Hello,

We supply cell-culture laboratories and need a short, single-use 50 mL serological pipette: clear, graduated, and used on a hand-held pipette controller. Ordinary ones are so long that people work with a raised arm inside a safety cabinet. Please keep ours under 260 mm overall. It must enter the 27 mm mouth of a 50 mL tube.

We expect to sell 2,000,000 a year. It is a throwaway item, so it must be cheap. Waste is burnt by weight, so keep it below 20 g empty.

Delivery of 50 mL must be within 2%. We need a line for every millilitre, at least 2 mm apart, and at least 5 mL of readable scale beyond the full mark for overdrawing. A full pipette mustn't drip while it is held. With the controller open, 50 mL should run out within 15 s, and the last drop is blown out. Splashes and aerosol mustn't reach the controller.

The controller's rubber nose narrows from 9.3 to 4.3 mm over 22 mm and is made for an 8 mm mouth end. Users push the pipette in about 15 mm, with up to 25 N. Please also follow what ISO 12771 asks of the smaller sizes: a suction tube 20 to 28 mm long, 6 to 9 mm outside and 2 to 6 mm inside, with a square end.

Users knock the end against vessels, so a fitted pipette should survive 5 N sideways at its outlet. If the outlet is blocked, the controller can blow with 0.4 bar.

It meets water, culture media and buffers, between -20 and +50 °C. No adhesive may touch the liquid. Each pipette is wrapped singly, and our contractor sterilises the boxes by gamma irradiation.

Regards,
Purchasing, laboratory consumables

The designer's answer:

**What the brief fixes**

Three demands pull on the body. A length under 260 mm wants a fat tube, the 27 mm vessel mouth limits how fat, and lines 2 mm apart limit the bore to about 25 mm.

The hardest load is the 5 N knock. The outlet is over 200 mm from the controller's nose, so the knock puts about 1 N·m into a mouth end only 8 mm across. The 0.4 bar of pressure and the 25 N push are mild beside it.

**How fat, and in how many pieces**

I choose a barrel 24.5 mm outside with a 22.4 mm bore. Its area is 394 mm², so a millilitre takes 1000 / 394 = 2.54 mm.

| Choice | Alternative | Why it loses |
|---|---|---|
| 22.4 mm bore | 18 mm bore, 3.93 mm per mL | With ends of the same length and volume, 55 mL needs 200 mm of barrel. Add 64 mm of ends and it is 264 mm long, with no room for fingers |
| 24.5 mm outside | 26 mm outside | Saves about 17 mm, but leaves 0.5 mm a side in the 27 mm mouth |
| 1.05 mm wall | 1.5 mm wall on the same bore | The barrel alone weighs 19.9 g |
| Straight tube with two end pieces | Barrel and tip moulded as one | A core 168 mm long with 0.25° of draft changes the bore by 1.5 mm, and so the area by about 13% along the scale |
| Straight tube with two end pieces | One blown piece | The bore depends on the wall, which blowing holds less evenly than extrusion: 0.1 mm of wall shifts the volume by 1.8%, nearly the whole 2% |

So there is an extruded barrel, a moulded tip and a moulded mouthpiece. The lengths are 39 + 168 + 4 + 21 = 232 mm.

**A scale that starts from the tip's volume**

The tip holds about 4.5 mL up to its inner lip, which stands 2 mm inside the barrel. From 5 mL up, each line is placed from that volume and the bore. The 5 mL line falls about 3 mm from the barrel's end, the 50 mL line at 117 mm and the last line, 60 mL, at 143 mm. That makes 56 lines. The remaining 25 mm is for the fingers, near the cap that stiffens the wall.

A scale that began there would lack four of the lines asked for, so the tip's own room places those. The lines for 1, 2 and 3 mL stand 25.5, 32.8 and 36.7 mm from the outlet. They are printed on the tip as rings all round, so that it can be welded in at any turn. The 4 mL line stands at 39.5 mm, which is on the barrel, 0.5 mm from its cut end. That makes 60 lines in all.

The bore must be held to 0.1 mm, which is 0.9% of the volume.

**A tip that drains but doesn't drip**

The outlet is 3 mm. Its 1.5 mm radius is below water's capillary length of 2.7 mm, so surface tension keeps air from rising through it. By gravity the flow starts near 1.75 m/s × 7.07 mm² × 0.7 = 8.7 mL/s and falls to about 4 mL/s as the barrel empties. That gives roughly 8 s, before the resistance of the air path.

Behind a 6 mm nozzle come a 12° cone and a 60° shoulder. Every inner face slopes to the outlet.

**Joints without glue or a crevice**

Glue is ruled out at the tip, where liquid would touch it, and the mouthpiece can use the same joint, so both are welded ultrasonically. A ridge melted against the tube's cut end would be simple, but that end can be 0.2 mm out of square and the ring might not close. A shear joint uses the bore instead.

- Each end piece has a spigot 2 mm long and 22.7 mm across, 0.3 mm over the bore. With both sizes held to 0.1 mm, 0.1 to 0.5 mm of interference remains.
- A 22.1 mm lip enters the cold bore and centres the piece.
- The melt, about 0.24 mm² in section, fills the lead-in and runs into a 0.28 mm² groove round the spigot's root. At 0.5 mm of interference it is 0.25 × 1.5 + 0.05 = 0.43 mm², which overfills the groove, so before release the groove must be deepened from 0.6 to about 1 mm.
- The barrel's end stops on a land outside that groove.

The tip's spigot fuses up to its pointed lip, so no slot holds liquid back.

**A mouth end that takes the knock**

The stem is 8.0 mm across at 5 mm from its end and tapers 1° a side, from 7.8 to 8.6 mm. It meets the rubber about 6.5 mm in, so the last 8.5 mm of a 15 mm push stretch it.

At the stem's root the knock gives 5 N × 211 mm / 54.4 mm³ = 19.4 MPa. Where the rubber starts to grip, 11 mm further on, it gives 5 × 222 / 45 = 25 MPa. Polystyrene breaks near 45 MPa, so the root can't be sharp. A 1.5 mm radius there should keep the peak near 38 MPa, an estimate to be tested. The cap is 2.5 mm thick to carry the same bending.

**Keeping splashes out of the controller**

A bought plug of bonded polyolefin fibre, 5.8 mm across and 10 mm long, sits in the stem. The bore is 5.0 mm at the plug's inner end and 5.17 mm at its outer end, which squeezes it by 14 to 11%. A 3 mm hole through the cap leaves a ledge that stops the plug from being blown into the barrel. Friction holds it the other way: even a full vacuum pulls only 0.1 MPa × 21 mm² = 2.1 N, against an estimated 6 N of friction, still to be tested. A funnel 5.9 mm wide leads the plug in. At 6.4 mm it would exceed the 6 mm allowed inside the suction tube for the first 0.6 mm. The narrower funnel is only 0.1 mm wider than the free plug, which has to be fed in straight.

**Materials and processes at two million a year**

Polypropylene is cloudy, and polycarbonate is tougher but dearer. Medical polystyrene is clear, stiff and cheap, and it stands gamma irradiation and watery liquids. It is brittle.

| Piece | Material | Process | What that asks of the shape |
|---|---|---|---|
| Barrel | PS medical | Extruded, vacuum-sized, cut, screen-printed | One even wall, square ends |
| Tip | PS medical | Injection moulded, printed | Pull along the axis; parting line and gate 1.5 mm from the seam, clear of the welding faces |
| Mouthpiece | PS medical | Injection moulded | 1° on the stem, 0.5° in its bore; no parting line on the stem, where it would leak; core pins meet at the plug's ledge |
| Filter plug | Bonded polyolefin fibre | Bought, cut to length | One plain cylinder |

**Order of assembly**

1. Blow the barrel clean and print the scale, registered from the end that the tip seats on. Print the tip's three rings as it turns, registered from the land that meets that end.
2. Weld the tip in, with a nest round the barrel so that its wall can't spread.
3. Weld the mouthpiece into the other end. The horn presses on the flat cap.
4. Test both welds by pressure decay.
5. Push the plug straight down the stem to its ledge.
6. Weigh delivered water on samples, then wrap, box and irradiate.

**Check against the brief**

| Target | Verdict |
|---|---|
| Under 260 mm | Met: 232 mm |
| Enters a 27 mm mouth | Met: 24.5 mm at the widest |
| Below 20 g | Met: 18 g, of which the barrel is 77.4 mm² × 168 mm × 1.05 g/cm³ = 13.6 g |
| 50 mL within 2% | To be tested by weighing; 0.1 mm of bore uses 0.9% |
| A line per mL, 2 mm apart | Met from 1 to 60 mL, at 2.54 mm or more. The 4 mL line falls only 39.5 − 39 = 0.5 mm from the barrel's cut end, so samples must show that it prints whole, and that it and the tip's rings survive the welding |
| 5 mL of scale beyond full | Missed as yet: the lines run on for 10 mL, but have no numbers to read them by. Which way the numbers count, and how large they can be beside the 5 mL lines, has still to be worked out; the model has none |
| No drip when held full | To be tested; both welds must hold suction, up to the 1.8 kPa of a 182 mm column |
| 50 mL out in 15 s | To be tested; about 8 s without the plug's resistance. Surface tension holds the last drop with only 2 × 0.072 N/m / 1.5 mm = 0.1 kPa, far below the controller's 40 kPa; blowing it out through the plug is to be tried too |
| Splashes and aerosol kept back | To be tested; the plug is a filter, not a shut-off, so overfilling can soak it |
| Fits the controller's nose | Met: 7.8 to 8.2 mm over the 10 mm that it grips |
| 25 N push | To be tested; 25 N / 13.8 mm² = 1.8 MPa on the stem's end face and, as a clamped plate, 3 × 25 N / (2π × 2.5² mm²) = 1.9 MPa at the cap's edge |
| ISO suction tube | Met: 7.8 to 9 mm across over 20.3 mm, leaving out the wider end of the root radius, at most 5.9 mm inside, and a square end. Whether the thickest plugs supplied still enter the funnel is to be tried |
| 5 N knock | To be tested; the margin is thin. The cap's own bending has still to be worked out. If either cracks, the stem needs a larger root radius and more length to suit, the cap more thickness, or the mouthpiece a tougher plastic |
| 0.4 bar | Strength met: 0.04 MPa × 11.2 / 1.05 = 0.43 MPa in the barrel, 16 N / 106 mm² = 0.15 MPa in a weld and, as a clamped plate, 0.75 × 0.04 MPa × (10.6 / 2.5)² = 0.5 MPa in the cap |
| -20 to +50 °C, watery liquids, gamma | Met by the polystyrene pieces, which soften only near 90 °C; the bought plug is to be tested after irradiation |
| No adhesive on the liquid | Met: welded |
| Singly wrapped | Left to packing; no wrapper is designed here |
| Cheap | Not costed; three plain pieces, two of them printed, and one bought plug |

The weak spot is the stem. On the estimate above, a knock of about 6 N could snap it if it were held rigidly; the rubber nose gives way and eases this. The nose and the 9 mm limit leave little room for a thicker stem. The round body can also roll when laid on a bench. That stays open: either the cap gets a lug that stands out past the barrel, or the buyer confirms that pipettes are never laid down loose.

design.py (build123d, millimetres) builds the pieces and their assembly, and ends with product, the parts list, where each made piece names the folder of its shop programs. Its other words: bodies: what moves as one, the first standing still; joins: how the copies of a body hold; order: each copy with the way it comes from, and how far; stands: false if it is held, hung or bolted down; yearly: how many are made in a year; spec: the ratings, loads, sizes and flows of such a product.

FILE: design.py
"""Short 50 mL serological pipette: a graduated barrel, a tip and a mouthpiece welded to it, and a filter plug."""

from math import cos, pi, radians, sin, tan

from build123d import *
from build123d.topology import SkipClean


# Each piece is round about its own X axis, which points from the outlet to the stem.
DRAFT = 0.5
EDGE_R = 0.3

# Barrel: extruded tube, cut to length
BARREL_D = 24.5
BARREL_L = 168
BORE = 22.4  # held to 0.1, which is 0.9% of the volume
R = BARREL_D / 2
WALL = R - BORE / 2

# Ultrasonic shear joint, the same at both ends: the spigot fuses with the bore up to its lip, so no gap is left to hold liquid
SPIGOT_L = 2
SPIGOT_R = BORE / 2 + 0.15  # as moulded; what stands over the bore melts
SPIGOT_IN = BORE / 2 - 0.6
THROAT_R = SPIGOT_IN + 0.1  # draft inside the spigot, which then flares to its lip
LIP_R = BORE / 2 - 0.15  # enters the cold bore and centres the moulding
LEAD_L = 0.5  # from the lip to the full spigot; the first melt fills this lead-in
TRAP_W, TRAP_H, TRAP_R = 0.5, 0.6, 0.2  # groove round the spigot's root that takes the rest of the melt
COLLAR_L = 1.5  # from the seam to the mould's parting line and gate

# Tip
TIP_L = 39
OUTLET_D = 3
NOZZLE_D = 5.3
NOZZLE_L = 6
NOZZLE_ANGLE = 1
CONE_L = 27.5
CONE_ANGLE = 12
SHOULDER_ANGLE = 60
SHOULDER_R = 1.5

# Mouthpiece
CAP_H = 4
CAP_T = 2.5  # carries the stem's bending when the tip is knocked
STEM_D = 8  # serological pipette mouth end, for a controller's rubber nose
SEAL_L = 5  # from the stem's end to where it has that size
STEM_L = 21
STEM_ANGLE = 1
ROOT_R = 1.5  # over half the cap's wall, as a moulding wants; a sharper root cracks when the tip is knocked
NOOK_R = 0.5  # under the cap
VENT_D = 3  # the cap round this hole is the plug's stop
SEAT_D = 5  # the stem's bore at the stop
MOUTH_D, MOUTH_L = 5.9, 1.5  # funnel that is wider than the free plug and leads it in; a suction tube may be 6 inside

# Filter plug
PLUG_D = 5.8  # drawn at its free size; its seat squeezes it by 11 to 14%, so no air passes round it
PLUG_L = 10

# Graduation, in mL from the outlet: the zero line is at NOMINAL_ML
FIRST_ML, NOMINAL_ML, LAST_ML = 5, 50, 60
LOW_LINES = {1: 25.5, 2: 32.8, 3: 36.7, 4: 39.5}  # below FIRST_ML: how far from the outlet tip_room holds each mL; they change with its shape
ML_PITCH = 1000 / (pi * BORE**2 / 4)
LINE_FLANK = 35
LINES = {  # width, and the angles from the barrel's +Z toward its +Y between which the line runs
    "5 mL": (0.5, -120, 120),
    "1 mL": (0.3, -85, 85),
    "negative 5 mL": (0.5, -85, 45),
    "negative 1 mL": (0.3, -45, 45),
}
SCALE_ROLL = -60

# Places along the pipette
CONE_X = NOZZLE_L + CONE_L
CAP_X = TIP_L + BARREL_L
STEM_X = CAP_X + CAP_H
LENGTH = STEM_X + STEM_L
NOZZLE_R = NOZZLE_D / 2 + NOZZLE_L * tan(radians(NOZZLE_ANGLE))
CONE_R = NOZZLE_R + CONE_L * tan(radians(CONE_ANGLE))


def corners(sketch, *points):
    """The sketch's vertices at these points."""
    return [sketch.vertices().sort_by_distance(p)[0] for p in points]


def trap_floor(x, way):
    """The two corners at the bottom of the flash trap."""
    return [(x - way * TRAP_H, SPIGOT_R + TRAP_W), (x - way * TRAP_H, SPIGOT_R)]


def shear_joint(x, way):
    """Outline from the collar over the seam at x and the flash trap to the lip of the spigot, which points along way."""
    end = x + way * SPIGOT_L
    return [(x - way * COLLAR_L, R), (x, R), (x, SPIGOT_R + TRAP_W), *trap_floor(x, way), (end - way * LEAD_L, SPIGOT_R), (end, LIP_R)]


def shoulder(wall, radius):
    """Where the tip's shoulder leaves the cone and where it reaches radius, at wall under the outside."""
    mean, half = radians(SHOULDER_ANGLE + CONE_ANGLE) / 2, radians(SHOULDER_ANGLE - CONE_ANGLE) / 2
    x, r = CONE_X + wall * sin(mean) / cos(half), CONE_R - wall * cos(mean) / cos(half)
    return (x, r), (x + (radius - r) / tan(radians(SHOULDER_ANGLE)), radius)


def tip_room():
    """What the tip holds, up to its lip; from there every face slopes to the outlet."""
    end = TIP_L + SPIGOT_L
    neck = (NOZZLE_L, NOZZLE_R - WALL / cos(radians(CONE_ANGLE)))
    foot, rim = shoulder(WALL, SPIGOT_IN)
    with BuildPart() as room:
        with BuildSketch() as section:
            Polygon((0, 0), (end, 0), (end, LIP_R), (end - LEAD_L, THROAT_R), rim, foot, neck, (0, OUTLET_D / 2), align=None)
            fillet(corners(section, foot), SHOULDER_R + WALL)
            fillet(corners(section, rim), SHOULDER_R / 2)
        revolve(axis=Axis.X)
    return room.part


def graduation():
    """Each line's place on the barrel and its kind, worked out from the room below it."""
    tip_ml = tip_room().volume / 1000
    low = [(x - TIP_L, "1 mL") for x in LOW_LINES.values() if x > TIP_L]
    return low + [(SPIGOT_L + (ml - tip_ml) * ML_PITCH, ("negative " if ml > NOMINAL_ML else "") + ("1 mL" if ml % 5 else "5 mL"))
            for ml in range(FIRST_ML, LAST_ML + 1)]


def make_tip():
    foot, rim = shoulder(0, R)
    nose = (0, NOZZLE_D / 2)
    with BuildPart() as tip:
        with BuildSketch() as section:
            Polygon((0, 0), (TIP_L + SPIGOT_L, 0), *shear_joint(TIP_L, 1)[::-1], rim, foot, (NOZZLE_L, NOZZLE_R), nose, align=None)
            fillet(corners(section, foot, rim), SHOULDER_R)
            fillet(corners(section, nose), EDGE_R)
            fillet(corners(section, *trap_floor(TIP_L, 1)), TRAP_R)
            radius = LINES["1 mL"][0] / 2 / sin(radians(LINE_FLANK))
            out = radius * cos(radians(LINE_FLANK))
            for x in [x for x in LOW_LINES.values() if x < TIP_L]:  # printed rings, on the cone or on the collar
                tilt = radians(CONE_ANGLE) if x < CONE_X else 0
                r = NOZZLE_R + (x - NOZZLE_L) * tan(tilt) if x < CONE_X else R
                with Locations((x - out * sin(tilt), r + out * cos(tilt))):
                    Circle(radius, mode=Mode.SUBTRACT)
        revolve(axis=Axis.X)
        add(tip_room(), mode=Mode.SUBTRACT)
    return tip.part


def make_barrel():
    lines = graduation()
    outside = [(0, R), *[(x, R) for x, _ in lines], (BARREL_L, R)]
    with SkipClean(), BuildPart() as barrel:  # the outside keeps one face to each millilitre
        revolve(Face(Wire.make_polygon([*outside, (BARREL_L, BORE / 2), (0, BORE / 2)])), Axis.X, clean=False)
        for kind, (width, start, end) in LINES.items():
            radius = width / 2 / sin(radians(LINE_FLANK))
            with BuildSketch(Plane.XY.rotated((90 - end, 0, 0))):
                with Locations([(x, R + radius * cos(radians(LINE_FLANK))) for x, k in lines if k == kind]):
                    Circle(radius)
            revolve(axis=Axis.X, revolution_arc=end - start, clean=False, mode=Mode.SUBTRACT)
    return barrel.part


def make_mouthpiece():
    slope, taper, top, ceiling = tan(radians(DRAFT)), tan(radians(STEM_ANGLE)), CAP_H + STEM_L, CAP_H - CAP_T
    edge, nook = (CAP_H, R - (CAP_H - COLLAR_L) * slope), (ceiling, SPIGOT_IN)
    root, end = (CAP_H, STEM_D / 2 + (STEM_L - SEAL_L) * taper), (top, STEM_D / 2 - SEAL_L * taper)
    seat, funnel = (CAP_H, SEAT_D / 2), (top - MOUTH_L, SEAT_D / 2 + (STEM_L - MOUTH_L) * slope)
    with BuildPart() as mouthpiece:
        with BuildSketch() as section:
            Polygon(*shear_joint(0, -1), (LEAD_L - SPIGOT_L, THROAT_R), nook, (ceiling, VENT_D / 2), (CAP_H, VENT_D / 2),
                    seat, funnel, (top, MOUTH_D / 2), end, root, edge, align=None)
            fillet(corners(section, root), ROOT_R)
            fillet(corners(section, nook), NOOK_R)
            fillet(corners(section, edge, end, seat), EDGE_R)
            fillet(corners(section, *trap_floor(0, -1)), TRAP_R)
        revolve(axis=Axis.X)
    return mouthpiece.part


def make_filter_plug():
    with BuildPart() as plug:
        with BuildSketch(Plane.YZ):
            Circle(PLUG_D / 2)
        extrude(amount=PLUG_L)
    return plug.part


if __name__ == "__main__":
    assembly = Compound(children=[
        Location((TIP_L, 0, R), (SCALE_ROLL, 0, 0)) * make_barrel(),  # Barrel-1
        Location((0, 0, R)) * make_tip(),  # Tip-1
        Location((CAP_X, 0, R)) * make_mouthpiece(),  # Mouthpiece-1
        Location((STEM_X, 0, R)) * make_filter_plug(),  # Filter plug-1
    ])

# It is held above the graduation, where the cap stiffens the wall.
HELD = {"grip": "Barrel-1", "at": [CAP_X - 15, 0, R], "source": "usual values, not measured"}

product = {
    "name": "Short 50 mL serological pipette",
    "yearly": 2000000,
    "pieces": {
        # The scale on the barrel and the tip is printed in black; the finish gives only the clear plastic
        "Barrel": {"folder": "barrel", "material": "PS medical", "finish": "clear"},
        "Tip": {"folder": "tip", "material": "PS medical", "finish": "clear"},
        "Mouthpiece": {"folder": "mouthpiece", "material": "PS medical", "finish": "clear"},
        "Filter plug": {"bought": f"pipette filter plug {PLUG_D} x {PLUG_L}, bonded polyolefin fibre", "material": "felt",
                        "finish": "white felt", "grams": 0.1},
    },
    "bodies": {"pipette": ["Barrel-1", "Tip-1", "Mouthpiece-1", "Filter plug-1"]},
    "joins": [
        ["Tip-1", "Barrel-1", "weld"],  # ultrasonic
        ["Mouthpiece-1", "Barrel-1", "weld"],  # ultrasonic
        ["Filter plug-1", "Mouthpiece-1", "press"],
    ],
    "order": [
        {"put": ["Barrel-1"]},
        {"put": ["Tip-1"], "from": [-1, 0, 0], "travel": 2 * SPIGOT_L},
        {"put": ["Mouthpiece-1"], "from": [1, 0, 0], "travel": 2 * SPIGOT_L},
        {"put": ["Filter plug-1"], "from": [1, 0, 0], "travel": STEM_L + 1},
    ],
    "stands": False,  # in use it hangs from a hand-held controller; laid down, it can roll
    "spec": {
        "size": [LENGTH, BARREL_D, BARREL_D],
        "grams": 18,
        "mates": [["Mouthpiece-1", "serological pipette"]],
        "wetted": ["Tip-1", "Barrel-1"],
        "meets": ["water"],  # also culture media and buffers
        "range_c": [-20, 50],
        # The pressure is suction. Air passes through the plug's pores; liquid enters and leaves by the outlet only
        "flows": [{"of": "air", "bar": 0.02, "in": [1, 0, R], "out": [LENGTH - 1, 0, R], "bore": OUTLET_D}],
        "loads": [
            {"on": "Mouthpiece-1", "newtons": 25, "way": [-1, 0, 0], "at": [LENGTH, 0, R + STEM_D / 2 - 2 * EDGE_R]},  # fitting the controller
            {"on": "Tip-1", "newtons": 5, "way": [0, 0, -1], "at": [1, 0, R + NOZZLE_D / 2]},  # a knock on a vessel
            {"in": "Barrel-1", "bar": 0.4},  # the controller's pump, blowing against a blocked outlet
        ],
        "acts": [
            {"act": "seal peel", "mate": "wrapper", "from": 0, "to": 50, **HELD,
             "by": ["adhesive"], "curve": [[0, 0], [3, 6], [8, 3], [50, 3]]},
            {"act": "lift", "mate": "bench", "from": 0, "to": 100, **HELD,
             "by": ["weight"], "curve": [[0, 0.17], [100, 0.17]], "source": "worked"},
            # The nose narrows from 9.3 to 4.3 over 22, so the stem first touches it about 6.5 in.
            {"act": "push the stem into the controller", "mate": "nose", "from": 0, "to": 15, **HELD,
             "by": ["rubber nose stretched over the stem"], "curve": [[0, 0], [6.5, 0], [9, 3], [12, 9], [15, 18]]},
            {"act": "twist the scale into view", "mate": "nose", "from": 0, "to": 90, **HELD,
             "by": ["friction of the rubber nose"], "curve": [[0, 0], [8, 60], [15, 48], [90, 48]]},  # degrees, N mm
            {"act": "slide out of the wrapper", "mate": "wrapper", "from": 0, "to": LENGTH, **HELD,
             "by": ["film rubbing on the barrel"], "curve": [[0, 0], [2, 0.5], [CAP_X, 0.1], [LENGTH, 0]]},
            {"act": "pull the stem out of the controller", "mate": "nose", "from": 15, "to": 0, **HELD,
             "by": ["rubber nose stretched over the stem"], "curve": [[15, 0], [14.5, 12], [12, 6], [9, 2], [6.5, 0], [0, 0]]},
        ],
    },
}
